Hello,

We look after industrial estates and business parks, and our guards walk the same rounds every night. We'd like a small outdoor patrol robot on four wheels that drives these rounds itself, watches and maps. We expect to need 60 a year.

It runs on paving, gravel and grass, with banks and ramps of up to 20 degrees, at 1.5 m/s on the flat. It must turn round on a path 1 m wide without shunting. It should pass over things 25 mm high, and slide off a kerb edge rather than hang on it. Heavy rain and air at 35 °C are normal.

To fit our vans and gates it may be 650 mm long, 520 mm wide and 850 mm high. Two people lift it, so no more than 45 kg without payload. On top it carries 10 kg of our own equipment, which bolts on with M5 nuts for 20 series slots. One charge must last 4 hours at an average of 120 W. Our chargers are for 25.6 V packs, and guards must be able to charge without opening anything.

We own the sensors. The lidar is 109 mm across, with a 1/4-20 thread in its base and two 4 mm pin holes 76 mm apart; it needs a free view over 150 degrees ahead. The depth camera, 165 mm wide, looks forward. The 150 mm survey antenna has a 5/8-11 thread and must sit at least 600 mm above the ground.

Anyone must be able to stop the robot with one red button, and it must then stay put on the steepest bank. One person must be able to push it aside afterwards. A failed drive has to come out without emptying the robot.

A small sheet-metal and machining shop will build it. They can take on one small mould at most, and have no assembly line.

Regards

---

**What the bank and the narrow path ask**

I size everything at the limit: 45 kg plus 10 kg of payload, so 540 N. On 20 degrees, with 5% rolling drag, the wheels must push 540 × (sin 20° + 0.05 cos 20°) = 210 N.

The 1 m path decides the steering. With a 316 mm wheelbase and front wheels that turn 30 degrees, the rear axle's middle runs on a radius of 316 / tan 30° = 547 mm. The robot then needs over 1.5 m. Two driven wheels with castors would turn on the spot, but with half the weight on the driven pair the bank asks for a grip of 210 / 253 = 0.83, too much for grass. With all four driven it is 0.41. So I take four fixed, driven wheels and steer by speed difference. The price is scrubbing tyres.

Scrubbing is the harder load. With a 392 mm track, a grip of 0.8 on dry concrete and all of it sideways, each wheel must push 0.8 × 135 × 158 / 196 = 87 N. At a tyre radius of 108 mm that is 9.4 N m, against 5.7 N m on the bank.

There is no suspension; foam-filled 216 mm tyres take the bumps. For a drop off a kerb onto one wheel I count half the weight at 3 g, about 810 N.

**A whole drive in half of 280 mm**

One motor a side with chains would save two motors, but brings tensioners, and a failed drive would mean taking chains and shafts apart in the tub. I prefer one cartridge per wheel that slides in from outside through a 66.5 mm hole and is held by four M6 screws.

The tub is 280 mm wide inside, and two opposite drives share that. Catalogue servos with gearbox and brake are too long to stand end to end, so I build the motor from frameless parts. From the middle outward come encoder 9, brake 25, end shield 8, motor 38 and reducer 46 mm: 126 mm, with 12 mm left between opposite encoders.

The motor gives 0.42 N m rated and 1.2 peak. Through 25:1, less losses, that is 9.6 and 27 N m at the wheel, just above the 9.4 needed. The reducer is rated at 20 N m, 40 peak. At 150 rpm the tyre runs 1.7 m/s.

The reducer carries no wheel load. Two 6004 bearings, 24 mm apart in a 6061 housing, do. The wheel's plane is 51 mm from the inner one, so the kerb drop puts 810 × 51 / 24 = 1.7 kN on the outer one, and scrubbing adds 108 N × 108 mm / 24 mm = 0.5 kN. A 6004 stands about 5 kN. The drop also loads the tub's 3 mm wall with 810 N × 53 mm = 43 N m; the stress there is still to be worked out. The axle is 42CrMo4; at its inner keyway, counting only an 11 mm core, 27 N m gives 103 MPa.

Each wheel has two equal rim halves in PA6-GF30. At 480 a year they are the one piece that earns the mould. Twelve ribs on each half lie in the tyre's bead and press on it with 456 N / 1,080 mm² = 0.4 MPa at peak torque.

**Tub, skids and covers**

The structure is a welded tub of 3 mm 5052 sheet, cut and bent. The battery stands between the axles, low and central. With its centre of mass midway between the axles, the robot would tip at 20 degrees only if that lay 158 / tan 20° = 434 mm up, higher than the hood.

Under the tub hangs a frame of 16 × 1.5 mm S235 tube: two bumper hoops and three skids. A kerb edge meets round tubes that run lengthwise, so that the robot can slide off. A stone that puts half the weight on the middle of one skid gives 270 × 544 / 4 = 36.7 N m, or 162 MPa. The whole weight on one skid would give twice that and bend it. The skids must become 16 × 2.5 mm S355 tube, half a kilogram heavier and not yet in the model: 73.4 N m / 312 mm³ = 235 of 355 MPa.

Payload bolts to two 20 × 40 profiles. Their screws go through the deck on spacers into the tub's lips, so the deck's gasket carries none of it. A 3 g bump puts 37 N on each of eight screws, 13.5 mm from the wall: about 12 MPa in the lip, if only 27 mm of its length bears each screw.

Sixty sets of covers don't pay for moulds. They are printed in PA12 powder, which allows inner rooms, louvres and clips. The shell's sides are flat, so I cut them from ABS sheet and bond them to the printed ends. Shafts and housings are turned and milled. Lenses are laser-cut acrylic, and all but the tail lens have engraved flutes.

**Power, heat and rain**

A bought 25.6 V, 24 Ah pack holds 614 Wh. A 60 A fuse and a contactor feed two dual motor drivers on the side walls. Control, computer and sensors branch off ahead of that fuse, so they outlive it. The red button opens the contactor, drops all four brakes and cuts the drivers' torque. Each brake holds 0.5 × 25 = 12.5 N m at its wheel, 463 N in all, against 185 N of downhill pull. A sprung button on the nose frees the brakes for pushing.

The computer sits under a hood, on a gasketed hatch. Two fans draw air in at the back and out behind the lidar. At an estimated 12 m³/h, 40 W warm it by 10 K. The louvres fall outward, and water that passes the inlet leaves by a gap in the hood's gasket. Closed-cell foam seals deck, hatch, caps, head lamp and tail lamp.

Leads from nose to tail run beside the hatch, so that the battery lifts out between them. Everything from the tub to the hatch goes through one plug on a loose loop. Each motor's lead lies folded in a slot of its housing while the drive slides in.

**Putting it together**

Weld and coat the tub and skid frame; fit motor drivers, the four bench-built drives and the electronics shelves; then the underside and shell, with fenders over them. Caps and battery tray follow, then the deck. Battery and strap go in through the deck's opening, as in service. Hatch, panels, hood, rails, sensors and wheels come last. To change a drive, take off its wheel and hub and draw it out sideways; until its leads can be parted outside, the battery must first be lifted out to reach and unplug them.

**Where it meets the brief**

- Size: met, 560 × 460 × 763 mm over bumpers, fenders and antenna, of 650 × 520 × 850.
- Mass: 40 of 45 kg estimated, with about half a kilogram of leads but without the thicker skids and the push handle; to be weighed.
- Speed: met, 1.7 m/s for 1.5.
- Bank: met on torque, 5.7 of 9.6 N m. The drivers limit the trailing wheels to 16 N m so that the loaded robot doesn't rear; that limit and the grip on wet grass are to be tested.
- Turning: met on width, as the corners sweep less than 710 mm. At full mass rolling drag takes more than the 0.2 N m of rated torque that is spare, so a turn on dry concrete draws briefly on the peak torque; the motors' heat is to be tested.
- Obstacles: met, 32 mm under the skids for 25, and a wheel climbs 25 mm with 135 N × 69 mm = 9.3 of 27 N m. Sliding off a kerb edge is to be tested.
- Payload: met, 10 kg on the slots. The hood stands 70 mm above the rails, so a wide payload must bridge it.
- Running time: met, 614 / 120 = 5.1 h when new and 4.1 h when the pack is down to 80%. To last until then it must start with 4 × 120 / 0.8 = 600 Wh. A 20 Ah pack holds only 512 and would fall below 4 h as it ages, so I take 24 Ah, at about 1 kg more. Posts, shelves and deck leave the case only a few millimetres to grow, but 32 cells of 6 Ah, each 32 mm across and 70 mm long, fill just 140 × 128 × 128 mm of its 180 × 170 × 150. Whether such a pack can be bought is to be checked.
- Charging: met, by a socket on the tail, once its blind plug is unscrewed. Its fuse is 10 A; the current and plug of the buyer's chargers are still to be asked.
- Lidar: met, about 178 degrees free ahead for 150; the hood hides much of the rear. Thread and pins fit.
- Camera: met, it looks forward above the lidar.
- Antenna: met, its 5/8-11 seat is 699 mm up for 600.
- Stop and hold: holding is met on brake torque, stopping not yet by the button. The tyres need a grip of tan 20° = 0.36, which is to be tested on wet grass. The button stands lower than the plugs beside it, so the palm must come from the outer side. Nobody in a fright picks a side: the button must move away from the plugs, to a place still to be found where a palm can strike it from any direction and no payload covers it. The model that follows lacks this, the drives' new leads, the thicker skids and the push handle; all must be in it before the shop starts building.
- Pushing: force to be tested. A hand must hold the release, and with a flat battery it needs a supply at the charge socket. Rolling drag is 27 N, plus the drives' own. Turning it on dry concrete takes 4 × 108 N × 158 mm = 68 N m, or 240 N at the bumper, so a long fold-away handle with the release in it must be added.
- Drive change: not met yet. The drive slides out sideways and the other units stay in, but hood, hatch and battery come off first, and the brake's plug lies deep under the deck, on the front shelf. Each drive's leads need plugs on loops long enough to follow it out through its hole and be parted there; whether these loops find room beside the battery, and the change itself, are to be tested.
- Rain and 35 °C: to be tested. Air under the hood reaches 45 °C, which its units must stand; the closed tub's heat must be worked out.
- Tooling: met with one mould if the tyre with its splined bead can be bought, which is to be checked; if not, the rim must take a stock tyre.

The trade-off I like least is the battery: reaching it takes 14 screws through hood, hatch and strap. I accept that because daily charging is from outside.

design.py (build123d, millimetres) builds the pieces and their assembly, and ends with product, the parts list, where each made piece names the folder of its shop programs. Its other words: bodies: what moves as one, the first standing still; joins: how the copies of a body hold; joints: a tree, each at 0 in the pose drawn; couples: gears, screws, belts and cables; rolls: how it runs on the floor; cables: drawn only; order: each copy with the way it comes from, and how far; show: about six seconds of the product at work; along: threaded on before the wire is fixed; carries: the load of its use; yearly: how many are made in a year; spec: the ratings, loads, sizes and flows of such a product; drives: what moves each axis; tools: tool points with their payload. Part 1 of 4:

FILE: design.py
"""Four-wheel outdoor patrol robot, skid-steered. The nose points to -x, and the robot's left side is -y."""
import functools
import itertools
import math

from build123d import *


FRONT, REAR = -1, 1
LEFT, RIGHT = -1, 1
ENDS, SIDES = (FRONT, REAR), (LEFT, RIGHT)
UP = (Align.CENTER, Align.CENTER, Align.MIN)
DOWN = (Align.CENTER, Align.CENTER, Align.MAX)
FAR = 400  # beyond every piece

# Fasteners
CLEAR = {3: 3.4, 4: 4.5, 5: 5.5, 6: 6.6}
PITCH = {3: 0.5, 4: 0.7, 5: 0.8, 6: 1, 12: 1.75}
CAP_HEAD = {3: (5.5, 2.5), 4: (7, 3), 5: (8.5, 4), 6: (10, 5)}  # ISO 4762: head, key
BUTTON_HEAD = {3: (5.7, 2), 4: (7.6, 2.5), 5: (9.5, 3), 6: (10.5, 4)}  # ISO 7380: head, key
SUNK_HEAD = 2.24  # ISO 10642: head over thread
CLINCH = {3: (4.2, 6.3, 1.5), 4: (5.4, 7.9, 2), 5: (6.4, 8.7, 2), 6: (8.7, 11, 4)}  # hole, body, height
INSERT = {3: 4, 4: 6}  # length of the heat-set inserts

# Wheels
AXLE_X, WHEEL_Y, TYRE_R = 158, 196, 108
TREAD_BLOCKS, TREAD_L, TREAD_W, TREAD_GROOVE, TREAD_DEEP = 22, 38, 15, 2, 2
SHOULDER_W, SHOULDER_AT = 12, 17.5
TYRE_BORE, BEAD_W = 113, 47  # stretched by 2.5% over the rim, and pinched by 3 between its lips
RIM_SEAT_R, RIM_LIP_R, RIM_SEAT_W, RIM_LIP_T, RIM_WALL, RIM_DRAFT = 58, 63, 22, 3, 3, 0.4
RIM_RIBS, RIM_RIB_W, RIM_RIB_H = 12, 4, 2.5  # they lie in the bead's splines and carry the torque
GATE_X, GATE_WELL_D, GATE_WELL = 25, 8, 0.8  # the gate's vestige lies in a well, under the face on which the halves meet
CLIPS, CLIP_R, CLIP_T, CLIP_ARC, CLIP_BARB, CLIP_LEDGE = 4, 47, 2.6, 14, 0.9, 1.5  # the hub cover's clips catch behind a ledge in each slot of the outer rim half
WHEEL_PCD, HUB_D, HUB_PILOT, HUB_RECESS_D, HUB_RECESS = 68, 84, 32, 55, 3
SLEEVE_D = 8  # steel sleeves take the wheel screws' pull off the plastic
COVER_R, COVER_EDGE, COVER_CROWN, COVER_ARC_R = 64, 3.5, 5.5, 43
BADGE_L, BADGE_W, BADGE_AT, BADGE_H = 61, 17, -21, 8

# Drive cartridge, as distances from the robot's middle plane
DRIVE_D, TIE_PCD, RATIO = 66, 58, 25
ENCODER_W, BRAKE_W, SHIELD_W, MOTOR_W, REDUCER_W, HOUSING_W = 6, 15, 40, 48, 86, 132
STATOR_W, STATOR_D, STATOR_BORE, STACK, WINDING = 58, 50, 35, 14, 4
ROTOR_D, ROTOR_BORE, ROTOR_W, ROTOR_L = 33.8, 26, 56, 18
SMALL_BEARING, SMALL_BEARINGS_W = (8, 22, 7), (43, 78)  # 608
MAIN_BEARING, MAIN_BEARINGS_W = (20, 42, 12), (139, 163)  # 6004
SHAFT_W, SHAFT_END_W, BRAKE_BORE, FLAT_L, FLAT_DEEP = 7, 102, 6, 13, 1
BRAKE_D, BRAKE_PCD, BRAKE_KEY = 46, 40, (2, 8)
MOTOR_PILOT, MOTOR_PILOT_H, SHIELD_PILOT_H, LEAD_SLOT, LEAD_W = 40, 2.5, 2, 8.5, 53.5
MOTOR_LEAD = 8  # three cores of 1.5 mm2 and five for the Hall sensors
ENCODER_SCREW_W, SUN_SCREW_W = 11, 95  # set screws hold the encoder's ring and the reducer's sun, so that the drive comes apart
WAVE_WASHER, WAVES, WAVE_GAP, WAVE_PRESS = (17.8, 21.6, 0.3), 3, 1.2, 0.2  # it preloads the rotor bearings: 2.06 high when free, and drawn 0.2 into the outer ring
FLANGE_AF, FLANGE_D, FLANGE_T, FLANGE_HOLES, NOSE_D, NOSE_W = 78, 98, 5, (52, 64), 52, 184
O_RING, O_GROOVE = (68, 2), (70, 2.5, 1.5)  # bore and cord; groove's mean diameter, width and depth
SEAL, CIRCLIP_T, CIRCLIP_GROOVE = (20, 35, 7), 1.75, (44.5, 1.85)  # DIN 3760, DIN 472
AXLE_W, AXLE_STEP_W, HUB_W, WASHER_W, AXLE_END_W = 114, 135.5, 185, 203.5, 221.5
AXLE_IN_D, AXLE_OUT_D, AXLE_COLLAR, AXLE_THREAD = 14, 16, 25, 12
AXLE_RELIEF = (9.4, WASHER_W - 0.5, WASHER_W + 2.5)  # diameter, from, to
AXLE_KEY, AXLE_KEY_DEEP, AXLE_KEYS_W = (5, 16), 3, (124, 194)  # DIN 6885 A
KEY_FIT = 0.02  # the shafts' keyways are P9

# Tub and deck
TUB_T, TUB_X, TUB_Y, TUB_Z, TUB_TOP, TUB_LIP = 3, 197, 143, 59, 248, 27
SHEET_T, DECK_T, GASKET_T, GASKET_FREE, SPACER_D = 2, 4, 2, 3, 10
FLOOR_Z, DECK_Z = TUB_Z + TUB_T, TUB_TOP + GASKET_T + DECK_T
GROMMET_HOLE, GROMMET_WAYS, BULKHEAD_HOLES, VENT_AT = 20, 8.4, [(-60, 224), (60, 224)], (118, 168)
BULKHEAD_LEADS = {FRONT: [(2.5, 2.5), (2.5, 2.5)], REAR: [(4, 4, 4), (4, 2.5, 4)]}  # the ways of the left and the right grommet
HATCH, HATCH_X, HATCH_SOCKET = (265, 215, 3), 37, (-66, -66)  # under the hood; it opens on battery and fuses, and both shelves pass its opening
HATCH_OPENING = [(-89, 92), (-52, 92), (-52, 100), (62, 100), (62, 92), (162, 92)]
HATCH_BOLTS, HATCH_Z = [(x, y) for x in (-72, 76, 156) for y in (-100, 100)], DECK_Z + GASKET_T + HATCH[2]
HATCH_WALL_X, HATCH_WALL_Y, HATCH_WALL_Z = 176, 92, 308  # its rear edge is folded up for the fans and the hood's screws
FAN, FAN_BORE, FAN_HOLES, FANS = (40, 20), 38, 32, [(-21, 285), (21, 285)]
DECK_SCREW_X, DECK_SCREW_Y = 179, (35, 95)
PLATE_Z, PLATE_DEEP, PLATE_Y, PLATE_LIP, PLATE_SCREWS = 180, 92, 98, 26, [(-70, 164), (0, 164), (70, 164)]
BATTERY, BATTERY_X, BATTERY_HANDLE, BATTERY_SOCKET, TRAY_LIP, TRAY_PLAY = (180, 170, 150), 5, (20, 128, 33), (72, 35), 34, 1
STRAP, STRAP_WINDOW, STRAP_LIP, POST_L, POST_AF = (100, 194), (32, 140), 12, 155, 8
STRAP_HOLES, STRAP_PADS = [(x, y) for x in (-32, 32) for y in (-90.5, 90.5)], [(x, y) for x in (-32, 32) for y in (-50, 50)]
PAD, PAD_FREE = (24, 56), 7
DRIVER, DRIVER_Z = (140, 72, 26), 106
DRIVER_HOLES = [(x, z) for x in (-64, 64) for z in (-24, 24)]

CONTROL_X, CONTROL_BOARD, CONTROL_BOARD_R, CONTROL_POST = -146, (76, 180), 3, 10
CONTROL_HOLES = [(x, y) for x in (-32, 32) for y in (-84, 0, 84)]
CONTROL_PLUGS = {"supply": (28, -70), "stop": (28, -54), "contactor": (28, -36), "left driver": (28, 13), "right driver": (28, 30), "deck": (28, 45), "rear socket": (28, 58), "battery": (28, 71),
                 "converter": (-28, -72), "buttons": (-28, -58), "left marker": (-28, -40), "right marker": (-28, -27), "head lamp": (-28, 11), "tail lamp": (-28, 24), "gauge": (-28, 39),
                 "left brakes": (-28, 55), "right brakes": (-28, 71)}
# Bought units: middle, size of the case, and the turn of the line through their ears
EAR, EAR_T = 12, 2
POWER_UNITS = {"Fuse block": ((146, -76), (56, 36, 22), 0), "Contactor": ((146, -22), (56, 40, 34), 0), "Converter": ((146, 52), (56, 74, 26), 0)}
DECK_UNITS = {"Computer": ((80, -30), (104, 130, 48), 0), "Router": ((-8, 76), (76, 52, 25), 0), "Receiver": ((104, 68), (56, 52, 22), 0),
              "Lidar interface": ((-8, 6), (60, 40, 42), 90), "Inertial unit": ((-60, -28), (24, 24, 14), 0)}

# Skid frame
TUBE_D, TUBE_WALL, TUBE_R, SKID_R = 16, 1.5, 32, 120
FRAME_X, BAR_X, BAR_Y, BAR_Z = -6, 272, 84, 82  # its middle, and the bumper bars from there
HOOP_Y, HOOP_Z, HOOP_RISE_X, HOOP_KNEE = 138, 48, 199, (250, 65)
SKID_Y, SKID_Z, SKID_KNEE_X = 56, 40, 222
TIE_X, TIE_Y, TIE_W, TIE_T, COPE_D, COPE_SHORT = 108, 120, 30, 3, 16, 4.5

# Shell: each pair is front, rear
WALL, SEAM, BODY_Y, BODY_Z = 3, 0.3, 156, 72
SHELL_LAP, SHELL_LAP_Z, GLUE = 24, (152, 242), 0.1  # each printed end has tongues, bonded behind two flat flanks; the joints are filled before painting
END_X = {FRONT: 272, REAR: 247}
NOSE_FLAT_Y, NOSE_FLAT_R, NOSE_CORNER_X, NOSE_R, TAIL_R = 75, 80, 252, 34, 50
CAP_FOOT = {FRONT: (205, 30.5), REAR: (222, 28.5)}  # height at the tip, and slope of the shell's upper edge
CAP_SLOPE, CAP_RIM, CAP_RISE, CAP_INSET, CAP_T, CAP_RECESS = {FRONT: 23, REAR: 25}, 5, 24, 16, 9, 4
CAP_ROOM, CAP_FLOOR_Z, CAP_ROOM_WALL = {FRONT: (251, 84), REAR: (234, 110)}, 198, 2.5  # the sealed room behind each panel: how far out, and half its width
CAP_PORT, CAP_PORT_RIM, LAMP_DROP = (148, 25), 5.5, (214, 78)  # where it opens on the bulkhead's grommets, and where the lamp's lead leaves its floor
PAN_EDGE, PAN_DROP, PAN_INSET, PAN_Z = (113, -31), 20, 12, 62
PAN_RIM = 1.5  # an upright land in place of a feather edge
PAN_SCREWS, CAP_SCREWS = [(-45, 125), (45, 125)], [(-36, 224), (36, 224)]
ARCH_X, ARCH_FOOT_X, ARCH_Z = 48, 88, 102
SILL_X, SILL_Z, SILL_SCREW = 100, (60, 112), (90, 100)
FENDER_Y, FENDER_R, FENDER_LIP = 230, 38, 19
FENDER_LINE = [(-32, 120.5), (32, 120.5), (93, 83), (116, 35), (121, -4)]  # from the axle toward the middle, and up
FENDER_TIP = {FRONT: (-83, 91), REAR: (-112, 74)}
FENDER_HOLES, FENDER_PEG, FENDER_PEG_HOLE = [(-24, 109), (30, 107), (98, 48)], 10, 10.5  # pegs that reach through the shell to the tub

# Panels, across and up the slope from their middles
PANEL_X, PANEL_T = {FRONT: 235.5, REAR: 221}, 5  # the thickness keeps the gasket squeezed between the two screws
PANEL_HALF = {FRONT: [(76, -23.5, 12), (122, 2, 12), (122, 23.5, 6)], REAR: [(104, -20, 10), (126, -2, 10), (126, 20, 6)]}
PANEL_SCREW = {FRONT: (110, 12.5), REAR: (117, 4)}
PANEL_WINDOW, PANEL_WINDOW_R, PANEL_GASKET_W, PANEL_GROOVE = {FRONT: (164, 36), REAR: (216, 30)}, 9, 3, 1.8
GAUGE, GAUGE_AT, BREATHER_AT, BUTTONS_AT, BUTTON_D = (60, 32), -36, 21, (51, 71), 12
GAUGE_PANE = (55.4, 27.4, 2)  # it stands in the panel's window
SOCKETS, SOCKET_PITCH, SOCKET_D, SOCKET_FLANGE, SOCKET_HOLES = 4, 41, 20, 32, 25
SOCKET_CODES = [(2, 70), (3, 130), (8, 200), (4, 280)]  # poles and the turn of the second key, so that no plug fits another socket
STOP_AT, STOP_D = -96, 16
STOP_SEAT_D, STOP_LAND = 22, 3  # the button clamps 3.5 at most, so its nut lies in a counterbore

# Lamps
LAMP_Z, LAMP_DEEP, LAMP_PAD = 158, {FRONT: 22, REAR: 12}, 2
LAMP_POCKET, LAMP_RIM = {FRONT: (276, 58), REAR: (211, 57)}, {FRONT: 4, REAR: 3}  # the lamp's rim presses a gasket on the pocket's floor
LAMP_SKIRT = [(0, 288, 70), (4, 288, 70), (20, 280, 70), (29, 276, 58)]  # out from the pocket's floor, length, height; its tips end in a land
LAMP_MOUTH, LAMP_BOW, LENS_AT, LENS_T, LENS_GAP = (271, 52), 1900, 12, 3, 0.3
DIVIDER_Y, DIVIDER_LEAN, DIVIDER_W = 64, 15, 2
STRIP, STRIP_H, STRIP_BOSS, STRIP_PINS = (250, 29), 12, 37, 80
TAIL_RECESS, FLUTE_PITCH, FLUTE = 1, 3, 0.3  # the lenses' prisms are engraved as flutes
BOARD_T, LAMP_BOARD, LAMP_BOARD_R, LAMP_LEAD = 1.6, (200, 46), 20, 2.5
LAMP_HOLES = [(s * x, y) for s in (-1, 1) for x, y in ((62, 8), (66, -8))]
MARKER_Z, MARKER_FOOT, MARKER_TOP, MARKER_H, MARKER_LENS, MARKER_LENS_T = 178, (97, 42), (84, 28), 10, (79, 23), 2
MARKER_BOARD, MARKER_BOARD_R, MARKER_HOLES, MARKER_FLOOR, LAMP_LEAD_HOLE = (66, 16), 6, 47, 3, 8
MARKER_POSTS = [(-MARKER_HOLES / 2, 0), (MARKER_HOLES / 2, 0)]

# Hood
HOOD_Y, HOOD_TOP_Y, HOOD_SHOULDER_Z, HOOD_Z, HOOD_R = 114, 84, 302, 342, 32
HOOD_FRONT = [(-150, 298), (-100, HOOD_Z)]  # foot and top of the slanted edge
HOOD_REAR, HOOD_TAIL = [(177, 300), (152, HOOD_Z)], [(194, 300), (172, HOOD_Z)]
SCOOP_Y, SCOOP_R = 107, 62
HOOD_LUG, HOOD_FOOT_T, HOOD_BOSS, HOOD_GASKET_W = (-110, 60), 4, (84, 284), 4  # the rear screws lie level, so that no water stands on them
HOOD_BOND, HOOD_REBATE = 0.4, 1.5  # more room for the ends at each flank, which polyurethane adhesive fills, and room in front of the gasket
HOOD_WEEP = 12  # a gap in the gasket under the inlet lets out the rain that passes the louvres
LOUVRES, LOUVRE_H, LOUVRE_PITCH, LOUVRE_T = 4, 5.5, 8, 8  # each falls outward by its own height
INLET, OUTLET, FILTER, FILTER_Z, FILTER_GRIP = (84, 259), (52, 298), (91, 37, 6), 279, 0.5  # width and lowest edge: at the back, and behind the lidar
LEAD_Z, LIDAR_LEAD, THIN_LEAD, CAMERA_LEAD_Y, SIDE_LEADS_X = 288, 6, 4, 38, (-31, 112)  # where leads enter the hood
LEAD_SEAL_T, LEAD_SEAL_RIM, LEAD_SEAL_LEAN, LEAD_SEAL_SLIT, LEAD_SQUEEZE = 6, 5, 14, 0.3, 2.2
GRIP_AT, GRIP_FRAME, GRIP_WELL, GRIP_SHIFT, GRIP_DEEP = (124.5, 6), (48, 104), (32, 92), -3.5, 18

# Rails: 20 series profile, 6 mm slot
RAIL, RAIL_Y, RAIL_L, RAIL_CAP_T, RAIL_CORE = 20, 136.5, 384, 2.5, 4.2
RAIL_PIN_D, RAIL_PIN_L, RAIL_PIN_FLATS = RAIL_CORE + 0.04, 6, 1.6  # of the end caps
SLOT_W, SLOT_ROOM, SLOT_LIP, SLOT_DEEP, RAIL_BORE = 6, 11, 1.8, 6.2, 9
RAIL_SCREWS, RAIL_PITCH, RAIL_TOP = 4, 105, DECK_Z + RAIL
CROSS_X, CROSS_SCREW_Y = -163, 32

# Sensors
LIDAR_X, LIDAR_D, LIDAR_BANDS, LIDAR_PLATE_T = -161, 109, (21, 67, 88), 5
LIDAR_SCREW_Y, LIDAR_DOWELS, LIDAR_THREAD, LIDAR_HOLE, LIDAR_SINK = 60, 76, 6.35, 8, 13.8  # 1/4-20 UNC
LIDAR_HEAD, LIDAR_CONE = 13.5, 82  # ASME B18.3 countersunk head; it lies under the plate's face, clear of the cross rail
BRACKET_Y, BRACKET_H, BRACKET_W, BRACKET_TOP_W, BRACKET_LEG_W, BRACKET_FOOT_Y, BRACKET_SCREW_Y, BRACKET_T = 70, 99, 22, 39, 10, 90, 82, 3
LEG_HOLE, LEG_HOLE_Z = 3, 34  # as wide as the sheet is thick
CAMERA, CAMERA_X, CAMERA_Z, TILT_Z = (40, 165, 30), -165, 404, 386.5
CAMERA_FOOT, CAMERA_SCREWS = (61, 60, 10), 36
MAST_AT, MAST_D, MAST_WALL, MAST_TOP = (166, 132), 25, 2, 696
MAST_SLOT, MAST_SLOTS_Z = (40, 13), (338, 647)
FOOT, FOOT_SHIFT, FOOT_SOCKET, FOOT_H, FOOT_SCREW_X, FOOT_SET_Z, MAST_SEAT = (54, 42, 7), 3.5, 33, 40, 21, 25, 25.2
STUD_D, STUD_PITCH, STUD_L, STUD_COLLAR, STUD_PLUG, STUD_BORE = 15.875, 2.309, 16, 3, 22, 10  # 5/8-11 UNC; the bore passes an SMA plug
BOX, BOX_AT, BOX_T, BOX_FLANGE, BOX_HOLES, BOX_KNOB = (120, 105, 39), (-31, 289.5), 2, 153, (138, 51), (13, 8)
WHIP_AT, WHIP_D = (48, 21), 6.35  # 1/4-36 SMA
RADIO, RADIO_HOLES, RADIO_POST, RADIO_LEAD_HOLE = (104, 66, 14), (94, 56), 12, 16  # the hole passes an RJ45 plug


def facing(at, way):
    """A place whose z points along way."""
    return Plane(origin=at, z_dir=way).location


def shift(z):
    return Location((0, 0, z))


def circle_of(d, count, start=0):
    turns = [math.radians(start + 360 * k / count) for k in range(count)]
    return [(d / 2 * math.cos(a), d / 2 * math.sin(a)) for a in turns]


def corners_of(w, h):
    return [(a * w / 2, b * h / 2) for a in (-1, 1) for b in (-1, 1)]


def polygon(corners, plane=Plane.XY):
    """A sketch through corners (u, v); a third number rounds that corner."""
    with BuildSketch(plane) as shape:
        with BuildLine():
            Polyline(*[c[:2] for c in corners], close=True)
        make_face()
        for u, v, r in (c for c in corners if len(c) > 2):
            fillet(shape.vertices().sort_by_distance((u, v, 0))[0], r)
    return shape.sketch


def both_sides(half):
    """Corners that run on, mirrored in u."""
    return [*half, *[(-c[0], *c[1:]) for c in reversed(half)]]


def folded(line, t, plane, r=None):
    """The section of a sheet that lies to the left of line, with an inner bend radius r of one thickness unless given."""
    r = r or t
    points = [Vector(p) for p in line]
    ways = [(b - a).normalized() for a, b in zip(points, points[1:])]
    near, far = [], []
    for k, p in enumerate(points):
        a, b = ways[max(k - 1, 0)], ways[min(k, len(ways) - 1)]
        across = p + Vector(-(a + b).Y, (a + b).X) * (t / (1 + a.dot(b)))
        radii = () if a == b else (r + t, r) if a.cross(b).Z > 0 else (r, r + t)
        near.append((p.X, p.Y, *radii[:1]))
        far.append((across.X, across.Y, *radii[1:]))
    return polygon(near + far[::-1], plane)


def discs(d, centres, plane=Plane.XY):
    with BuildSketch(plane) as shape:
        with Locations(*centres):
            Circle(d / 2)
    return shape.sketch


def oval(length, width, plane=Plane.XY, at=(0, 0), turn=0):
    with BuildSketch(plane) as shape:
        with Locations(at):
            SlotOverall(length, width, rotation=turn)
    return shape.sketch


def rounded(w, h, r, plane=Plane.XY, at=(0, 0)):
    with BuildSketch(plane) as shape:
        with Locations(at):
            RectangleRounded(w, h, r)
    return shape.sketch


def turned(corners):
    """A solid of revolution about z through corners (r, z)."""
    with BuildPart() as part:
        revolve(polygon(corners, Plane.XZ), Axis.Z)
    return part.part


def ring(bore, d, h, z=0):
    return turned([(bore / 2, z), (d / 2, z), (d / 2, z + h), (bore / 2, z + h)])


def level(z):
    return Plane.XY.offset(z)


# Places that several pieces share. A wheel's z runs outward along its axle, and its y is up.
WHEELS = {f"{a} {b}": (end, side) for a, end in (("front", FRONT), ("rear", REAR)) for b, side in (("left", LEFT), ("right", RIGHT))}
AXLES = [Plane((end * AXLE_X, 0, TYRE_R), (-side, 0, 0), (0, side, 0)).location for end, side in WHEELS.values()]
FLANKS = [Plane((0, 0, 0), (-side, 0, 0), (0, side, 0)).location for side in SIDES]
PANELS = {end: Plane((end * PANEL_X[end], 0, DECK_Z - (PANEL_X[end] - TUB_X) * math.tan(math.radians(CAP_SLOPE[end]))), (0, end, 0),
                     (end * math.sin(math.radians(CAP_SLOPE[end])), 0, math.cos(math.radians(CAP_SLOPE[end])))) for end in ENDS}
LAMPS = {end: Plane((end * (END_X[end] - LAMP_DEEP[end]), 0, LAMP_Z), (0, end, 0), (end, 0, 0)) for end in ENDS}
MARKERS = [flank * Location((0, MARKER_Z, BODY_Y), (0, 0, 90)) for flank in FLANKS]
WHEEL_BOLTS = circle_of(WHEEL_PCD, 4, 45)
FENDER_SCREWS = {end: [(end * (AXLE_X - u), TYRE_R + v) for u, v in FENDER_HOLES] for end in ENDS}
SOCKETS_AT = [(SOCKET_PITCH * (k - (SOCKETS - 1) / 2), 0) for k in range(SOCKETS)]
SOCKET_SCREWS = [(x + u, v) for x, _ in SOCKETS_AT for u, v in corners_of(SOCKET_HOLES, SOCKET_HOLES)]
RAIL_SCREWS_X = [RAIL_PITCH * (k - (RAIL_SCREWS - 1) / 2) for k in range(RAIL_SCREWS)]
SLOT_Y = (RAIL_Y - RAIL / 2, RAIL_Y + RAIL / 2)
HOOD_SCREWS = {FRONT: [(HOOD_LUG[0], side * HOOD_LUG[1]) for side in SIDES], REAR: [(side * HOOD_BOSS[0], HOOD_BOSS[1]) for side in SIDES]}  # (x, y) and (y, z)
FOOT_HOLES = [(end * FOOT_SCREW_X, y - MAST_AT[1]) for end in ENDS for y in SLOT_Y]
FOOT_DRAIN = (0, SLOT_Y[0] - MAST_AT[1])  # rain in the mast runs off through the rail's inner slot
RADIO_LEAD = (BOX_AT[0] - SIDE_LEADS_X[0], LEAD_Z - BOX_AT[1])
BOX_PLANE = Plane((BOX_AT[0], RAIL_Y + RAIL, BOX_AT[1]), (-1, 0, 0), (0, 1, 0))


# ---------------------------------------------------------------- shell

def plan(inset=0, z=0):
    """The body's outline seen from above."""
    half = [(inset - END_X[FRONT], NOSE_FLAT_Y, NOSE_FLAT_R - inset), (inset - NOSE_CORNER_X, BODY_Y - inset, NOSE_R - inset), (END_X[REAR] - inset, BODY_Y - inset, TAIL_R - inset)]
    return polygon([*half, *[(x, -y, r) for x, y, r in reversed(half)]], level(z))


@functools.cache
def hull(inset=0):
    with BuildPart() as part:
        extrude(plan(inset), FAR, both=True)
    return part.part


def slope(end, edge, lift=0):
    """The plane that passes the body's tip at a height and rises toward the middle at an angle."""
    z, angle = edge
    return Plane((end * END_X[end], 0, z + lift), (0, end, 0), (end * math.sin(math.radians(angle)), 0, math.cos(math.radians(angle))))


def on_slope(end, edge, x):
    return end * x, edge[0] + (END_X[end] - x) * math.tan(math.radians(edge[1]))


def bevel(end, edge, rise, inset, wall=0, rim=0):
    """The body's end between its outline on a slope and a smaller outline higher or lower, after an upright rim."""
    steps = [(0, 0), *[(0, rim)] * bool(rim), (inset, rise)]
    with BuildPart() as part:
        loft([section(hull(i + wall), slope(end, edge, lift), mode=Mode.PRIVATE).face() for i, lift in steps], ruled=True)
        split(bisect_by=Plane((end * (TUB_X + SEAM), 0, 0), z_dir=(end, 0, 0)))
    return part.part


def lamp_pocket(end, wall=0):
    """The lamp's room in the shell, or that room with its wall."""
    length, height = LAMP_POCKET[end]
    with BuildPart() as pocket:
        extrude(oval(length + 2 * wall, height + 2 * wall, LAMPS[end].offset(-wall)), LAMP_DEEP[end] + wall + 1, taper=-1)
    return pocket.part


def flank_holes(end, plane=Plane.XZ):
    """For the fenders' pegs, the side marker, and the drive, which comes out through the notch"""
    notch = FLANGE_AF + 4
    with BuildSketch(plane) as holes:
        add(discs(FENDER_PEG_HOLE, FENDER_SCREWS[end]))
        add(rounded(notch, 2 * notch, 8, at=(end * AXLE_X, TYRE_R - notch / 2)))
        add(oval(MARKER_HOLES + 12, 12, at=(0, MARKER_Z), turn=90))
    return holes.sketch


def make_shell_flank():
    """One of four alike; x runs from the robot's middle to the bulkhead, and y is up."""
    top = DECK_Z - SEAM
    with BuildPart() as flank:
        extrude(polygon([(SEAM / 2, ARCH_Z), (ARCH_X, ARCH_Z, 6), (ARCH_FOOT_X, BODY_Z, 6), (TUB_X, BODY_Z), (TUB_X, top), (SEAM / 2, top)]), WALL / 2, both=True)
        extrude(flank_holes(REAR, Plane.XY), WALL, both=True, mode=Mode.SUBTRACT)
    return flank.part


def make_shell(end):
    tip, lamp, (low, high) = END_X[end] + 5, LAMPS[end], SHELL_LAP_Z
    side_view = [on_slope(end, PAN_EDGE, TUB_X), on_slope(end, PAN_EDGE, tip), on_slope(end, CAP_FOOT[end], tip), on_slope(end, CAP_FOOT[end], TUB_X)]
    face = BODY_Y - WALL - GLUE
    tongue = [(TUB_X - SHELL_LAP, face), (TUB_X - SHELL_LAP, face - WALL), (TUB_X + 6, face - WALL), (TUB_X + 6, face + 1), (TUB_X, face + 1), (TUB_X, face)]
    with BuildPart() as shell:
        extrude(polygon(side_view, Plane.XZ), FAR, both=True)
        split(bisect_by=level(BODY_Z))
        add(hull(WALL), mode=Mode.SUBTRACT)
        add(lamp_pocket(end, WALL))
        add(hull(), mode=Mode.INTERSECT)
        add(lamp_pocket(end), mode=Mode.SUBTRACT)
        for side in SIDES:
            extrude(polygon([(end * x, side * y) for x, y in tongue], level(low)), high - low, dir=(0, 0, 1))
        extrude(discs(7.5, LAMP_HOLES, lamp), LAMP_PAD)  # pads for the board
        extrude(discs(GROMMET_HOLE, [(0, 0)], lamp), -WALL, mode=Mode.SUBTRACT)  # for the boot over the lamp's plug
        extrude(discs(CLEAR[3], LAMP_HOLES, lamp), WALL, both=True, mode=Mode.SUBTRACT)
        extrude(flank_holes(end), FAR, both=True, mode=Mode.SUBTRACT)
    return shell.part


def band(size, r, wide, plane=Plane.XY, at=(0, 0)):
    """A frame round an opening of that size."""
    with BuildSketch(plane) as frame:
        with Locations(at):
            RectangleRounded(size[0] + 2 * wide, size[1] + 2 * wide, r + wide)
            RectangleRounded(*size, r, mode=Mode.SUBTRACT)
    return frame.sketch


def cap_room(end, wall=0):
    """The room behind a panel, or that room with its walls, which run up into the cap's top."""
    (out, half), back = CAP_ROOM[end], TUB_X + SEAM + CAP_ROOM_WALL - wall
    with BuildPart() as room:
        extrude(rounded(out + wall - back, 2 * (half + wall), 1 + wall, level(CAP_FLOOR_Z - wall), (end * (out + wall + back) / 2, 0)), DECK_Z - CAP_FLOOR_Z + wall)
        split(bisect_by=PANELS[end].offset(-wall if wall else -CAP_T), keep=Keep.BOTTOM)
    return room.part


def nose_hollow():
    with BuildPart() as hollow:
        add(bevel(FRONT, CAP_FOOT[FRONT], CAP_RISE, CAP_INSET, WALL + 1, CAP_RIM))
        split(bisect_by=PANELS[FRONT].offset(-CAP_T), keep=Keep.BOTTOM)
    return hollow.part


def make_cap(end):
    panel, (across, up) = PANELS[end], PANEL_SCREW[end]
    back, port = Plane((end * TUB_X, 0, 0), (0, end, 0), (end, 0, 0)), (0, BULKHEAD_HOLES[0][1])
    seat = polygon(both_sides([(u + 0.4, v + math.copysign(0.4, v - 5), r) for u, v, r in PANEL_HALF[end]]), panel.offset(-CAP_RECESS))
    with BuildPart() as cap:
        add(bevel(end, CAP_FOOT[end], CAP_RISE, CAP_INSET, rim=CAP_RIM))
        split(bisect_by=panel, keep=Keep.BOTTOM)
        if end == FRONT:
            add(nose_hollow(), mode=Mode.SUBTRACT)
        else:  # the flatter tail cap is solid, and has a pad under the panel's seat
            extrude(offset(seat, WALL / 2, mode=Mode.PRIVATE), WALL, dir=-panel.z_dir)
        add(cap_room(end, CAP_ROOM_WALL))
        add(cap_room(end), mode=Mode.SUBTRACT)
        extrude(seat, CAP_T, dir=panel.z_dir, mode=Mode.SUBTRACT)
        extrude(discs(9, [(-across, up), (across, up)], panel.offset(-CAP_RECESS)), -INSERT[4] - 3)  # bosses for inserts
        extrude(discs(5, [(-across, up), (across, up)], panel), -2 * CAP_T, mode=Mode.SUBTRACT)
        extrude(rounded(*PANEL_WINDOW[end], PANEL_WINDOW_R, panel), -CAP_T - 0.5, mode=Mode.SUBTRACT)
        extrude(band(PANEL_WINDOW[end], PANEL_WINDOW_R, PANEL_GASKET_W, panel), -CAP_RECESS - PANEL_GROOVE, mode=Mode.SUBTRACT)
        extrude(band(CAP_PORT, 10, CAP_PORT_RIM + 2, back, port), GASKET_T + CAP_ROOM_WALL)  # seat of the gasket on the bulkhead
        extrude(rounded(*CAP_PORT, 10, back, port), GASKET_T + CAP_ROOM_WALL, mode=Mode.SUBTRACT)
        extrude(band(CAP_PORT, 10, CAP_PORT_RIM, back, port), GASKET_T, mode=Mode.SUBTRACT)
        for at in CAP_SCREWS:
            extrude(rounded(12, CAP_PORT[1] + 4, 1, back.offset(GASKET_T), at), INSERT[4])
        extrude(discs(10, CAP_SCREWS, back), INSERT[4] + 4)
        extrude(discs(5, CAP_SCREWS, back), INSERT[4] + 2, mode=Mode.SUBTRACT)
        extrude(discs(LAMP_LEAD_HOLE, [(end * LAMP_DROP[0], LAMP_DROP[1])], level(CAP_FLOOR_Z)), -CAP_ROOM_WALL, mode=Mode.SUBTRACT)
    return cap.part


def make_gasket(outline):
    """Closed-cell foam, squeezed by a third"""
    with BuildPart() as gasket:
        extrude(outline, GASKET_FREE)
    return gasket.part


def make_cap_gasket():
    return make_gasket(band(CAP_PORT, 10, CAP_PORT_RIM))


def make_panel_gasket(end):
    return make_gasket(band(PANEL_WINDOW[end], PANEL_WINDOW_R, PANEL_GASKET_W))


def make_pan(end):
    """The black chin under the nose, and its like under the tail."""
    edge = (PAN_EDGE[0] - SEAM, PAN_EDGE[1])
    back = Plane((end * TUB_X, 0, 0), (0, end, 0), (end, 0, 0))
    foot_z = max(PAN_Z, on_slope(end, edge, TUB_X + WALL)[1] - PAN_DROP) + 0.5
    with BuildPart() as room:
        add(bevel(end, edge, -PAN_DROP, PAN_INSET, WALL + 0.5, -PAN_RIM))
        split(bisect_by=slope(end, edge, WALL + 0.5 - PAN_DROP))
        split(bisect_by=level(PAN_Z + WALL))
    with BuildPart() as pan:
        add(bevel(end, edge, -PAN_DROP, PAN_INSET, rim=-PAN_RIM))
        split(bisect_by=level(PAN_Z))
        add(room.part, mode=Mode.SUBTRACT)
        y, z = PAN_SCREWS[1]
        extrude(polygon(both_sides([(y + 55, foot_z), (y + 8, z + 10, 6)]), back), WALL + 1, dir=back.z_dir)  # wall on the bulkhead
        extrude(discs(CLEAR[4], PAN_SCREWS, back), WALL + 1, mode=Mode.SUBTRACT)
    return pan.part


def make_fender(end, side):
    line, root = [FENDER_TIP[end], *FENDER_LINE], BODY_Y
    (tip, _), (_, low) = line[0], line[-1]
    with BuildPart() as fender:
        extrude(folded(line[::-1], WALL, level(root), FENDER_R), FENDER_Y - root, dir=(0, 0, 1))
        extrude(folded([*line[:0:-1], (line[1][0] - 10, line[1][1] - 6)], FENDER_LIP, level(root), FENDER_R + WALL - FENDER_LIP).moved(Location((0, -0.5))), WALL, dir=(0, 0, 1))
        extrude(polygon([(tip + 1, root, 10), (tip + 1, FENDER_Y - 9, 16), (-35, FENDER_Y, 60), (FAR, FENDER_Y), (FAR, root)], Plane.XZ), FAR, both=True, mode=Mode.INTERSECT)
        extrude(polygon([(low + 1, root), (low + 1, FENDER_Y - 9, 18), (50, FENDER_Y, 80), (FAR, FENDER_Y), (FAR, root)], Plane.YZ), FAR, both=True, mode=Mode.INTERSECT)
        extrude(discs(FENDER_PEG, FENDER_HOLES, level(root)), TUB_Y - root)
        extrude(discs(CLEAR[4], FENDER_HOLES), root + WALL, mode=Mode.SUBTRACT)
    return fender.part if end == side else mirror(fender.part, Plane.YZ)


def make_sill():
    """Closes the arch between the wheels; built on the tub's wall."""
    (low, high), (x, z) = SILL_Z, SILL_SCREW
    out = BODY_Y - WALL - SEAM - TUB_Y
    with BuildPart() as sill:
        extrude(folded([(low, 0), (low, out - 5), (low + 12, out), (high, out)][::-1], WALL, Plane.YZ, 2), SILL_X, both=True)
        extrude(discs(14, [(-x, z), (x, z)]), out - 1)
        extrude(discs(CLEAR[4], [(-x, z), (x, z)]), out, mode=Mode.SUBTRACT)
        extrude(discs(9, [(-x, z), (x, z)], level(6)), out, mode=Mode.SUBTRACT)
    return sill.part


def make_panel(end):
    across, up = PANEL_SCREW[end]
    with BuildPart() as panel:
        with BuildSketch():
            add(polygon(both_sides(PANEL_HALF[end])))
            add(discs(CLEAR[4], [(-across, up), (across, up)]), mode=Mode.SUBTRACT)
            if end == FRONT:
                add(rounded(GAUGE[0] - 4, GAUGE[1] - 4, 2, at=(GAUGE_AT, 0)), mode=Mode.SUBTRACT)
                add(discs(BUTTON_D + 0.2, [(u, 0) for u in (BREATHER_AT, *BUTTONS_AT)]), mode=Mode.SUBTRACT)
            else:
                add(discs(SOCKET_D + 0.4, SOCKETS_AT), mode=Mode.SUBTRACT)
                add(discs(3, SOCKET_SCREWS), mode=Mode.SUBTRACT)  # tapped M3
                add(discs(STOP_D + 0.2, [(STOP_AT, 0)]), mode=Mode.SUBTRACT)
        extrude(amount=PANEL_T, dir=(0, 0, 1))
        if end == REAR:
            extrude(discs(STOP_SEAT_D, [(STOP_AT, 0)]), PANEL_T - STOP_LAND, mode=Mode.SUBTRACT)
    return panel.part


# ---------------------------------------------------------------- lamps

def bow(crown):
    """The gentle curve that the light bar's face follows."""
    return discs(2 * LAMP_BOW, [(0, crown - LAMP_BOW)], Plane.XZ)


def dividers(width, z):
    with BuildSketch(level(z)) as bars:
        for side in SIDES:
            with Locations((side * DIVIDER_Y, 0)):
                Rectangle(width, LAMP_MOUTH[1] + 3, rotation=side * DIVIDER_LEAN)
    return bars.sketch


def lamp_rim(end, z=0, inside=False):
    """The outline of the lamp where it enters the shell's pocket, or of the room within."""
    return oval(*(size - 1 - 2 * LAMP_RIM[end] * inside for size in LAMP_POCKET[end]), level(z))


def make_lamp_gasket(end):
    return make_gasket(lamp_rim(end) - lamp_rim(end, inside=True))


def make_lamp_housing():
    board_top = LAMP_PAD + BOARD_T
    with BuildPart() as housing:
        loft([oval(w, h, level(z)) for z, w, h in LAMP_SKIRT], ruled=True)
        extrude(bow(LAMP_SKIRT[-1][0] - 0.2), FAR, both=True, mode=Mode.INTERSECT)
        add(hull(-0.1).moved(LAMPS[FRONT].location.inverse()), mode=Mode.SUBTRACT)
        extrude(lamp_rim(FRONT, GASKET_T), LENS_AT + 8.5)  # spigot in the shell's pocket
        extrude(oval(*LAMP_MOUTH, level(LENS_AT)), FAR, mode=Mode.SUBTRACT)
        extrude(lamp_rim(FRONT, inside=True), LENS_AT, mode=Mode.SUBTRACT)
        extrude(dividers(DIVIDER_W, board_top + 3), LENS_AT + LENS_T - board_top - 3)
        extrude(discs(8, LAMP_HOLES, level(board_top)), LENS_AT - board_top)
        extrude(discs(4, LAMP_HOLES, level(board_top)), INSERT[3] + 2.5, mode=Mode.SUBTRACT)
    return housing.part


def lens_panes():
    with BuildSketch() as panes:
        SlotOverall(*(size - 2 * LENS_GAP for size in LAMP_MOUTH))
        add(dividers(DIVIDER_W + 2 * LENS_GAP, 0), mode=Mode.SUBTRACT)
        add(discs(4.3, [(-STRIP_PINS / 2, 0), (STRIP_PINS / 2, 0)]), mode=Mode.SUBTRACT)
    return panes.faces().sort_by(Axis.X)


def flutes(pane):
    """Where the flutes cross a lens, along x."""
    box = pane.bounding_box()
    return [k * FLUTE_PITCH for k in range(math.ceil((box.min.X + 1) / FLUTE_PITCH), math.floor((box.max.X - 1) / FLUTE_PITCH) + 1)]


def make_lens(pane, t):
    with BuildPart() as lens:
        extrude(pane, t, dir=(0, 0, 1))
        with Locations(*[(x, 0, t) for x in flutes(pane)]):
            Box(FLUTE, FAR, FLUTE, align=DOWN, mode=Mode.SUBTRACT)
    return lens.part


def make_clear_lens():
    return make_lens(lens_panes()[1], LENS_T)


def make_red_lens():
    return make_lens(lens_panes()[2], LENS_T)


def make_right_red_lens():
    return make_lens(lens_panes()[0], LENS_T)


def make_lamp_strip():
    length, height = STRIP
    with BuildPart() as strip:
        loft([oval(length, height), oval(length - 6, height - 6, level(STRIP_H))])
        extrude(bow(STRIP_H - 1), FAR, both=True, mode=Mode.INTERSECT)
        add(turned([(0, 0), (STRIP_BOSS / 2, 0), (13, STRIP_H - 2), (11, STRIP_H), (9, STRIP_H), (9, STRIP_H - 0.8), (8, STRIP_H - 0.8), (8, STRIP_H), (0, STRIP_H)]))
        extrude(discs(4, [(-STRIP_PINS / 2, 0), (STRIP_PINS / 2, 0)]), -LENS_T)
    return strip.part


def make_tail_frame():
    """Carries the tail lens, and is screwed on from behind like the light bar"""
    board_top, top = LAMP_PAD + BOARD_T, LAMP_DEEP[REAR] - TAIL_RECESS
    with BuildPart() as frame:
        extrude(lamp_rim(REAR, GASKET_T), top - GASKET_T)
        extrude(lamp_rim(REAR, inside=True), top, mode=Mode.SUBTRACT)
        extrude(dividers(DIVIDER_W, board_top + 3), top - board_top - 3)
        extrude(discs(8, LAMP_HOLES, level(board_top)), top - board_top)
        extrude(discs(4, LAMP_HOLES, level(board_top)), INSERT[3] + 2.5, mode=Mode.SUBTRACT)
    return frame.part


def make_tail_lens():
    with BuildPart() as lens:
        extrude(oval(*(size - 2 * LENS_GAP for size in LAMP_POCKET[REAR])), LENS_T)
    return lens.part


def make_marker_bezel():
    with BuildPart() as bezel:
        loft([oval(*MARKER_FOOT), oval(*MARKER_TOP, level(MARKER_H))])
        extrude(discs(10, MARKER_POSTS), TUB_Y - BODY_Y)
        extrude(oval(*MARKER_LENS, level(MARKER_H - MARKER_LENS_T)), MARKER_LENS_T, mode=Mode.SUBTRACT)
        extrude(oval(MARKER_LENS[0] - 4, MARKER_LENS[1] - 4, level(MARKER_FLOOR)), MARKER_H, mode=Mode.SUBTRACT)
        extrude(discs(4, MARKER_POSTS), FAR, both=True, mode=Mode.SUBTRACT)  # an insert at each end
        Cylinder(LAMP_LEAD_HOLE / 2 + 1, MARKER_H, mode=Mode.SUBTRACT)
    return bezel.part


def marker_pane():
    return oval(*(size - 2 * LENS_GAP for size in MARKER_LENS)).face()


def make_marker_lens():
    return make_lens(marker_pane(), MARKER_LENS_T)


# ---------------------------------------------------------------- hood

def hood_section(inset=0, x=0, foot=DECK_Z, narrow=0):
    lean, flank = math.atan2(HOOD_Y - HOOD_TOP_Y, HOOD_Z - HOOD_SHOULDER_Z), HOOD_Y - inset - narrow
    shoulder = (flank, HOOD_SHOULDER_Z - inset * math.tan(lean / 2), HOOD_R - inset)
    top = (HOOD_TOP_Y - narrow - inset * math.tan(math.pi / 4 - lean / 2), HOOD_Z - inset, HOOD_R - inset)
    return polygon(both_sides([(flank, foot), shoulder, top]), Plane.YZ.offset(x))


def hood_edge(edge, move=0, r=30):
    """Corners of a slanted end, from under the deck to over the hood."""
    (x0, z0), (x1, z1) = edge
    return [(x0 + move, DECK_Z - 5), (x0 + move, z0, r), (x1 + move + (x1 - x0) / 4, z1 + (z1 - z0) / 4)]


def hood_gasket():
    front, rear = HOOD_FRONT[1][0], HOOD_TAIL[0][0]
    with BuildSketch(level(DECK_Z)) as band:
        with Locations(((front + rear) / 2, 0)):
            Rectangle(rear - front, 2 * HOOD_Y)
            RectangleRounded(rear - front - 2 * HOOD_GASKET_W, 2 * (HOOD_Y - HOOD_GASKET_W), 1, mode=Mode.SUBTRACT)
    return band.sketch


def hood_weep():
    """The water's way along the deck, from under the fans to the hood's back."""
    with BuildSketch(level(DECK_Z)) as way:
        with Locations((HATCH_WALL_X, 0)):
            Rectangle(FAR, HOOD_WEEP, align=(Align.MIN, Align.CENTER))
    return way.sketch


def make_hood_gasket():
    return make_gasket(hood_gasket() - hood_weep())


def tongue(d, plane=Plane.XY, shrink=0, foot=DECK_Z + GASKET_FREE):
    """The wedge of a lead's seal about that lead, or of the slot that slides down on it and squeezes it."""
    r, lean = d / 2 + LEAD_SEAL_RIM - shrink, math.radians(LEAD_SEAL_LEAN)
    half = [(r / math.cos(lean) - v * math.tan(lean), v) for v in (foot - LEAD_Z, r)]
    return polygon(both_sides([half[0], (*half[1], r - 1)]), plane)


def make_lead_seal(d):
    """A foam tongue that stays on the deck with its lead when the hood is lifted. The lead goes in by the slit, which the hood shuts"""
    with BuildPart() as seal:
        extrude(tongue(d), LEAD_SEAL_T, dir=(0, 0, 1))
        extrude(discs(d, [(0, 0)]), LEAD_SEAL_T, mode=Mode.SUBTRACT)
        Box(LEAD_SEAL_SLIT, FAR, LEAD_SEAL_T, align=(Align.CENTER, Align.MIN, Align.MIN), mode=Mode.SUBTRACT)
    return seal.part


def lead_slot(d, plane):
    with BuildPart() as slot:
        extrude(tongue(d, plane, LEAD_SQUEEZE, DECK_Z), 2 * LEAD_SEAL_T, both=True)
    return slot.part


def louvres(vent, x, end):
    """The slots of a vent in the wall whose outside is at x"""
    (wide, low), fall = vent, LOUVRE_H / LOUVRE_T
    with BuildPart() as slots:
        for k in range(LOUVRES):
            floor = [(x - end * deep, low + k * LOUVRE_PITCH + fall * deep) for deep in (-1, LOUVRE_T + 0.1)]
            extrude(polygon([*floor, *[(u, z + LOUVRE_H) for u, z in floor[::-1]]], Plane.XZ), wide / 2, both=True)
    return slots.part


def make_filter_mat():
    """Open-cell foam, pushed in behind the inlet"""
    with BuildPart() as mat:
        extrude(rounded(*FILTER[:2], 3), FILTER[2])
    return mat.part


LEAD_X, FILTER_X = HOOD_FRONT[1][0] + HOOD_GASKET_W - LEAD_SEAL_T, HOOD_TAIL[0][0] - LOUVRE_T
LIDAR_ENTRY, CAMERA_ENTRY = (Plane((LEAD_X, y, LEAD_Z), (0, 1, 0), (1, 0, 0)) for y in (0, CAMERA_LEAD_Y))
SIDE_ENTRIES = [Plane((x, HOOD_Y - (WALL + LEAD_SEAL_T) / 2, LEAD_Z), (-1, 0, 0), (0, 1, 0)) for x in SIDE_LEADS_X]


def make_hood():
    with BuildPart() as hood:
        extrude(hood_section(foot=DECK_Z + SEAM), FAR, both=True)
        extrude(hood_section(WALL), FAR, both=True, mode=Mode.SUBTRACT)
        extrude(polygon(hood_edge(HOOD_FRONT) + hood_edge(HOOD_REAR)[::-1], Plane.XZ), FAR, both=True, mode=Mode.INTERSECT)
        extrude(rounded(GRIP_WELL[0] + 4.4, GRIP_WELL[1] + 4.4, 6.2, level(HOOD_Z), (GRIP_AT[0] + GRIP_SHIFT, GRIP_AT[1])), -2 * WALL, mode=Mode.SUBTRACT)
        extrude(hood_gasket(), GASKET_T, mode=Mode.SUBTRACT)
        add([lead_slot(THIN_LEAD, entry) for entry in SIDE_ENTRIES], mode=Mode.SUBTRACT)
    return hood.part

def make_hood_front():
    face = HOOD_FRONT[1][0]
    with BuildPart() as front:
        extrude(hood_section(WALL + GLUE, narrow=HOOD_BOND), FAR, both=True)
        extrude(polygon([*hood_edge(HOOD_FRONT, 0.5)[:2], (face + 0.5, HOOD_Z), (face + 4, HOOD_Z), (face + 4, DECK_Z - 5)], Plane.XZ), FAR, both=True, mode=Mode.INTERSECT)
        extrude(rounded(4 * SCOOP_R, 2 * SCOOP_Y, SCOOP_R, at=(face - 2 * SCOOP_R, 0)), FAR, mode=Mode.SUBTRACT)  # hollow round the lidar
        for x, y in HOOD_SCREWS[FRONT]:
            extrude(rounded(18, 14, 3, level(DECK_Z), (x + 3, y)), HOOD_FOOT_T)
        extrude(discs(CLEAR[4], HOOD_SCREWS[FRONT], level(DECK_Z)), HOOD_FOOT_T, mode=Mode.SUBTRACT)
        extrude(rounded(OUTLET[0] + 2 * WALL, (LOUVRES + 1) * LOUVRE_PITCH - 2, 2, Plane.YZ.offset(face + 1), (0, OUTLET[1] + (LOUVRES + 0.5) * LOUVRE_PITCH / 2)), LOUVRE_T - 1)
        add(louvres(OUTLET, face, FRONT), mode=Mode.SUBTRACT)
        with Locations((face - HOOD_REBATE, 0, DECK_Z)):  # rebate for the gasket
            Box(FAR, FAR, GASKET_T, align=(Align.MIN, Align.CENTER, Align.MIN), mode=Mode.SUBTRACT)
        add([lead_slot(LIDAR_LEAD, LIDAR_ENTRY), lead_slot(THIN_LEAD, CAMERA_ENTRY)], mode=Mode.SUBTRACT)
    return front.part


def make_hood_rear():
    with BuildPart() as spigot:
        extrude(hood_section(WALL + GLUE, narrow=HOOD_BOND), FAR, both=True)
        extrude(polygon(hood_edge(HOOD_REAR, -8) + hood_edge(HOOD_REAR, 4)[::-1], Plane.XZ), FAR, both=True, mode=Mode.INTERSECT)
    with BuildPart() as room:
        extrude(hood_section(2 * WALL, foot=DECK_Z - 1), FAR, both=True)
        extrude(polygon(hood_edge(HOOD_REAR, -20) + hood_edge(HOOD_TAIL, -WALL - 0.5)[::-1], Plane.XZ), FAR, both=True, mode=Mode.INTERSECT)
    with BuildPart() as rear:
        extrude(hood_section(0.5), FAR, both=True)
        extrude(polygon(hood_edge(HOOD_REAR, SEAM) + hood_edge(HOOD_TAIL)[::-1], Plane.XZ), FAR, both=True, mode=Mode.INTERSECT)
        add(spigot.part)
        add(room.part, mode=Mode.SUBTRACT)
        tail, mouth = HOOD_TAIL[0][0], Plane.YZ.offset(HATCH_WALL_X)
        duct = [(HATCH_WALL_X + 0.5, DECK_Z), (tail - 2, DECK_Z), (tail - 2, HOOD_TAIL[0][1] - 2), (tail - 6.5, HATCH_WALL_Z), (HATCH_WALL_X + 0.5, HATCH_WALL_Z)]
        extrude(polygon(duct, Plane.XZ), FILTER[0] / 2 + WALL, both=True)  # leads the air from the inlet to the fans
        extrude(rounded(FILTER[0] + 1, 2 * (HATCH_WALL_Z - WALL - DECK_Z), 2, mouth, (0, DECK_Z)), FILTER_X - FILTER[2] - HATCH_WALL_X, mode=Mode.SUBTRACT)
        extrude(rounded(FILTER[0] - 2 * FILTER_GRIP, FILTER[1] - 2 * FILTER_GRIP, 3 - FILTER_GRIP, mouth, (0, FILTER_Z)), FILTER_X - HATCH_WALL_X, mode=Mode.SUBTRACT)
        add(louvres(INLET, tail, REAR), mode=Mode.SUBTRACT)
        extrude(discs(10, HOOD_SCREWS[REAR], mouth), tail - 1 - HATCH_WALL_X)
        extrude(discs(CLEAR[4], HOOD_SCREWS[REAR], mouth), FAR, mode=Mode.SUBTRACT)
        extrude(hood_gasket(), GASKET_T, mode=Mode.SUBTRACT)
        extrude(hood_weep(), GASKET_T, mode=Mode.SUBTRACT)
    return rear.part


def make_hood_grip():
    well = (GRIP_SHIFT, 0)
    with BuildPart() as hollow:  # its floor sweeps up at the far end
        extrude(rounded(*GRIP_WELL, 4, level(-GRIP_DEEP), well), FAR)
        extrude(polygon([(-FAR, -GRIP_DEEP), (GRIP_WELL[1] / 2 - 22, -GRIP_DEEP, 40), (GRIP_WELL[1] / 2 + 2, 0), (FAR, FAR), (-FAR, FAR)], Plane.YZ), FAR, both=True, mode=Mode.INTERSECT)
    with BuildPart() as grip:
        extrude(rounded(*GRIP_FRAME, 6), 2)
        chamfer(grip.faces().sort_by(Axis.Z)[-1].edges(), 0.8)
        extrude(rounded(GRIP_WELL[0] + 4, GRIP_WELL[1] + 4, 6, at=well), -GRIP_DEEP - 2)
        add(hollow.part, mode=Mode.SUBTRACT)
        extrude(rounded(22, 34, 2, level(-GRIP_DEEP), (0, -22)), 10)  # thumb pad
    return grip.part


# ---------------------------------------------------------------- skid frame

def rod(points, r, d):
    """A round bar along points, bent to radius r."""
    with BuildPart() as bar:
        with BuildLine() as path:
            FilletPolyline(*points, radius=r)
        sweep(discs(d, [(0, 0)], Plane(points[0], z_dir=Vector(points[1]) - Vector(points[0]))), path.line)
    return bar.part


HOOP_HALF = [(0, HOOP_Y, HOOP_Z), (HOOP_RISE_X, HOOP_Y, HOOP_Z), (HOOP_KNEE[0], HOOP_Y, HOOP_KNEE[1]), (BAR_X, BAR_Y, BAR_Z)]
HOOP_PATH = [*HOOP_HALF, *[(x, -y, z) for x, y, z in reversed(HOOP_HALF)]]
SKID_TIP = Vector(BAR_X, 0, BAR_Z) - COPE_SHORT * Vector(BAR_X - SKID_KNEE_X, 0, BAR_Z - SKID_Z).normalized()
SKID_PATH = [(-SKID_TIP.X, 0, SKID_TIP.Z), (-SKID_KNEE_X, 0, SKID_Z), (SKID_KNEE_X, 0, SKID_Z), (SKID_TIP.X, 0, SKID_TIP.Z)]


def make_bumper_hoop():
    with BuildPart() as hoop:
        add(rod(HOOP_PATH, TUBE_R, TUBE_D))
        add(rod(HOOP_PATH, TUBE_R, TUBE_D - 2 * TUBE_WALL), mode=Mode.SUBTRACT)
    return hoop.part


def make_skid():
    with BuildPart() as skid:
        add(rod(SKID_PATH, SKID_R, TUBE_D))
        add(rod(SKID_PATH, SKID_R, TUBE_D - 2 * TUBE_WALL), mode=Mode.SUBTRACT)
        extrude(discs(COPE_D, [(-BAR_X, BAR_Z), (BAR_X, BAR_Z)], Plane.XZ), TUBE_D, both=True, mode=Mode.SUBTRACT)  # coped to the bars
    return skid.part


def make_frame_tie():
    with BuildPart() as tie:
        extrude(rounded(TIE_W, 2 * HOOP_Y + 6, 3), TIE_T)
        extrude(discs(CLEAR[6], [(0, -TIE_Y), (0, TIE_Y)]), FAR, mode=Mode.SUBTRACT)
    return tie.part


# ---------------------------------------------------------------- wheels

def tyre_body():
    half = [(RIM_LIP_R + 2.5, 27), (72, 29.3), (85, 30.5), (97, 28.6), (TYRE_R - 3, 24)]
    with BuildPart() as body:
        with BuildSketch(Plane.XZ):
            with BuildLine():
                for side in SIDES:
                    Polyline((TYRE_BORE / 2, 0), (TYRE_BORE / 2, side * BEAD_W / 2), (RIM_LIP_R + 1.5, side * BEAD_W / 2), (half[0][0], side * half[0][1]))
                    Spline(*[(r, side * w) for r, w in half])
                ThreePointArc(half[-1], (TYRE_R, 0), (half[-1][0], -half[-1][1]))
            make_face()
        revolve(axis=Axis.Z)
    return body.part


def rim_ribs(z):
    with BuildSketch(level(z)) as ribs:
        with PolarLocations(RIM_SEAT_R, RIM_RIBS):
            Rectangle(2 * RIM_RIB_H, RIM_RIB_W)
    return ribs.sketch


def make_tyre():
    with BuildPart() as block:  # the grooves of one pitch of the tread
        with BuildSketch(Plane.YZ.offset(TYRE_R - TREAD_DEEP - 1)):
            SlotOverall(TREAD_L, TREAD_W, rotation=90)
            SlotOverall(TREAD_L - 2 * TREAD_GROOVE, TREAD_W - 2 * TREAD_GROOVE, rotation=90, mode=Mode.SUBTRACT)
        extrude(amount=5)
        with BuildSketch(Plane.YZ.rotated((0, 0, 180 / TREAD_BLOCKS)).offset(TYRE_R - TREAD_DEEP - 3)):
            with Locations((0, SHOULDER_AT + 15), (0, -SHOULDER_AT - 15)):
                SlotOverall(30, SHOULDER_W, rotation=90)
                SlotOverall(30 - 2 * TREAD_GROOVE, SHOULDER_W - 2 * TREAD_GROOVE, rotation=90, mode=Mode.SUBTRACT)
        extrude(amount=6)
    with BuildPart() as arc:  # sunk arc on the outer wall
        extrude(polygon([(-100, 47), (100, 47), (100, 100), (-100, 100)], level(29)), 3, dir=(0, 0, 1))
        add(ring(156, 182, 40), mode=Mode.INTERSECT)
    with BuildPart() as tyre:
        add(tyre_body())
        with PolarLocations(0, TREAD_BLOCKS):
            add(block.part, mode=Mode.SUBTRACT)
        add(arc.part, mode=Mode.SUBTRACT)
        extrude(rim_ribs(0), BEAD_W, both=True, mode=Mode.SUBTRACT)  # splines in the bead
    return tyre.part


def make_rim_half():
    r, top, bore = RIM_SEAT_R, RIM_SEAT_W + RIM_LIP_T, HUB_PILOT / 2 + 0.15
    with BuildPart() as slot:
        edge, room = CLIP_R + CLIP_T + 0.15, CLIP_R + CLIP_T + CLIP_BARB + 0.5
        revolve(polygon([(CLIP_R - 1.5, 0), (room, 0), (room, RIM_WALL - CLIP_LEDGE), (edge, RIM_WALL - CLIP_LEDGE), (edge, RIM_WALL), (CLIP_R - 1.5, RIM_WALL)], Plane.XZ), Axis.Z, CLIP_ARC + 1)
    with BuildPart() as rim:
        add(turned([(bore, 0), (r - RIM_DRAFT, 0, 3), (r, RIM_SEAT_W), (RIM_LIP_R, RIM_SEAT_W), (RIM_LIP_R, top), (r - RIM_LIP_T, top), (r - RIM_LIP_T - RIM_DRAFT, RIM_WALL, 1.5), (bore, RIM_WALL)]))
        extrude(discs(SLEEVE_D + 0.2, WHEEL_BOLTS), RIM_WALL, mode=Mode.SUBTRACT)
        extrude(discs(GATE_WELL_D, [(GATE_X, 0)]), GATE_WELL, taper=45, mode=Mode.SUBTRACT)
        extrude(rim_ribs(RIM_SEAT_W), RIM_WALL + 1 - RIM_SEAT_W, taper=1)
        with PolarLocations(0, CLIPS, -(CLIP_ARC + 1) / 2):  # for the cover's clips: all alike, and in line in both halves
            add(slot.part, mode=Mode.SUBTRACT)
    return rim.part


def make_hub_cover():
    """Its back lies on the rim's lip at z = 0."""
    r, catch = CLIP_R + CLIP_T, -(RIM_SEAT_W + RIM_LIP_T - RIM_WALL + CLIP_LEDGE + 0.1)
    with BuildPart() as clip:  # its barb's back slopes, so that the cover can be prised off
        revolve(polygon([(CLIP_R, 2), (CLIP_R, catch - 4), (r - 0.6, catch - 4), (r + CLIP_BARB, catch - 1), (r + CLIP_BARB, catch - 0.4), (r, catch + 0.1), (r, 2)], Plane.XZ), Axis.Z, CLIP_ARC)
    with BuildPart() as cover:
        with BuildSketch(Plane.XZ):
            with BuildLine():
                Polyline((0, COVER_CROWN), (0, 2), (RIM_SEAT_R - 1, 2), (RIM_SEAT_R - 1, 0), (COVER_R, 0), (COVER_R, COVER_EDGE - 1), (COVER_R - 1, COVER_EDGE))
                TangentArc((0, COVER_CROWN), (COVER_R - 1, COVER_EDGE), tangent=(1, 0))
            make_face()
        revolve(axis=Axis.Z)
        loft([oval(BADGE_L + 10, BADGE_W + 10, level(COVER_EDGE), (0, BADGE_AT), 90), oval(BADGE_L, BADGE_W, level(BADGE_H), (0, BADGE_AT), 90)])
        with BuildSketch(level(COVER_EDGE + 0.2)):
            SlotArc(CenterArc((0, 0), COVER_ARC_R, 0, 180), 1.2)
        extrude(amount=COVER_CROWN, mode=Mode.SUBTRACT)
        with PolarLocations(0, CLIPS, -CLIP_ARC / 2):
            add(clip.part)
    return cover.part
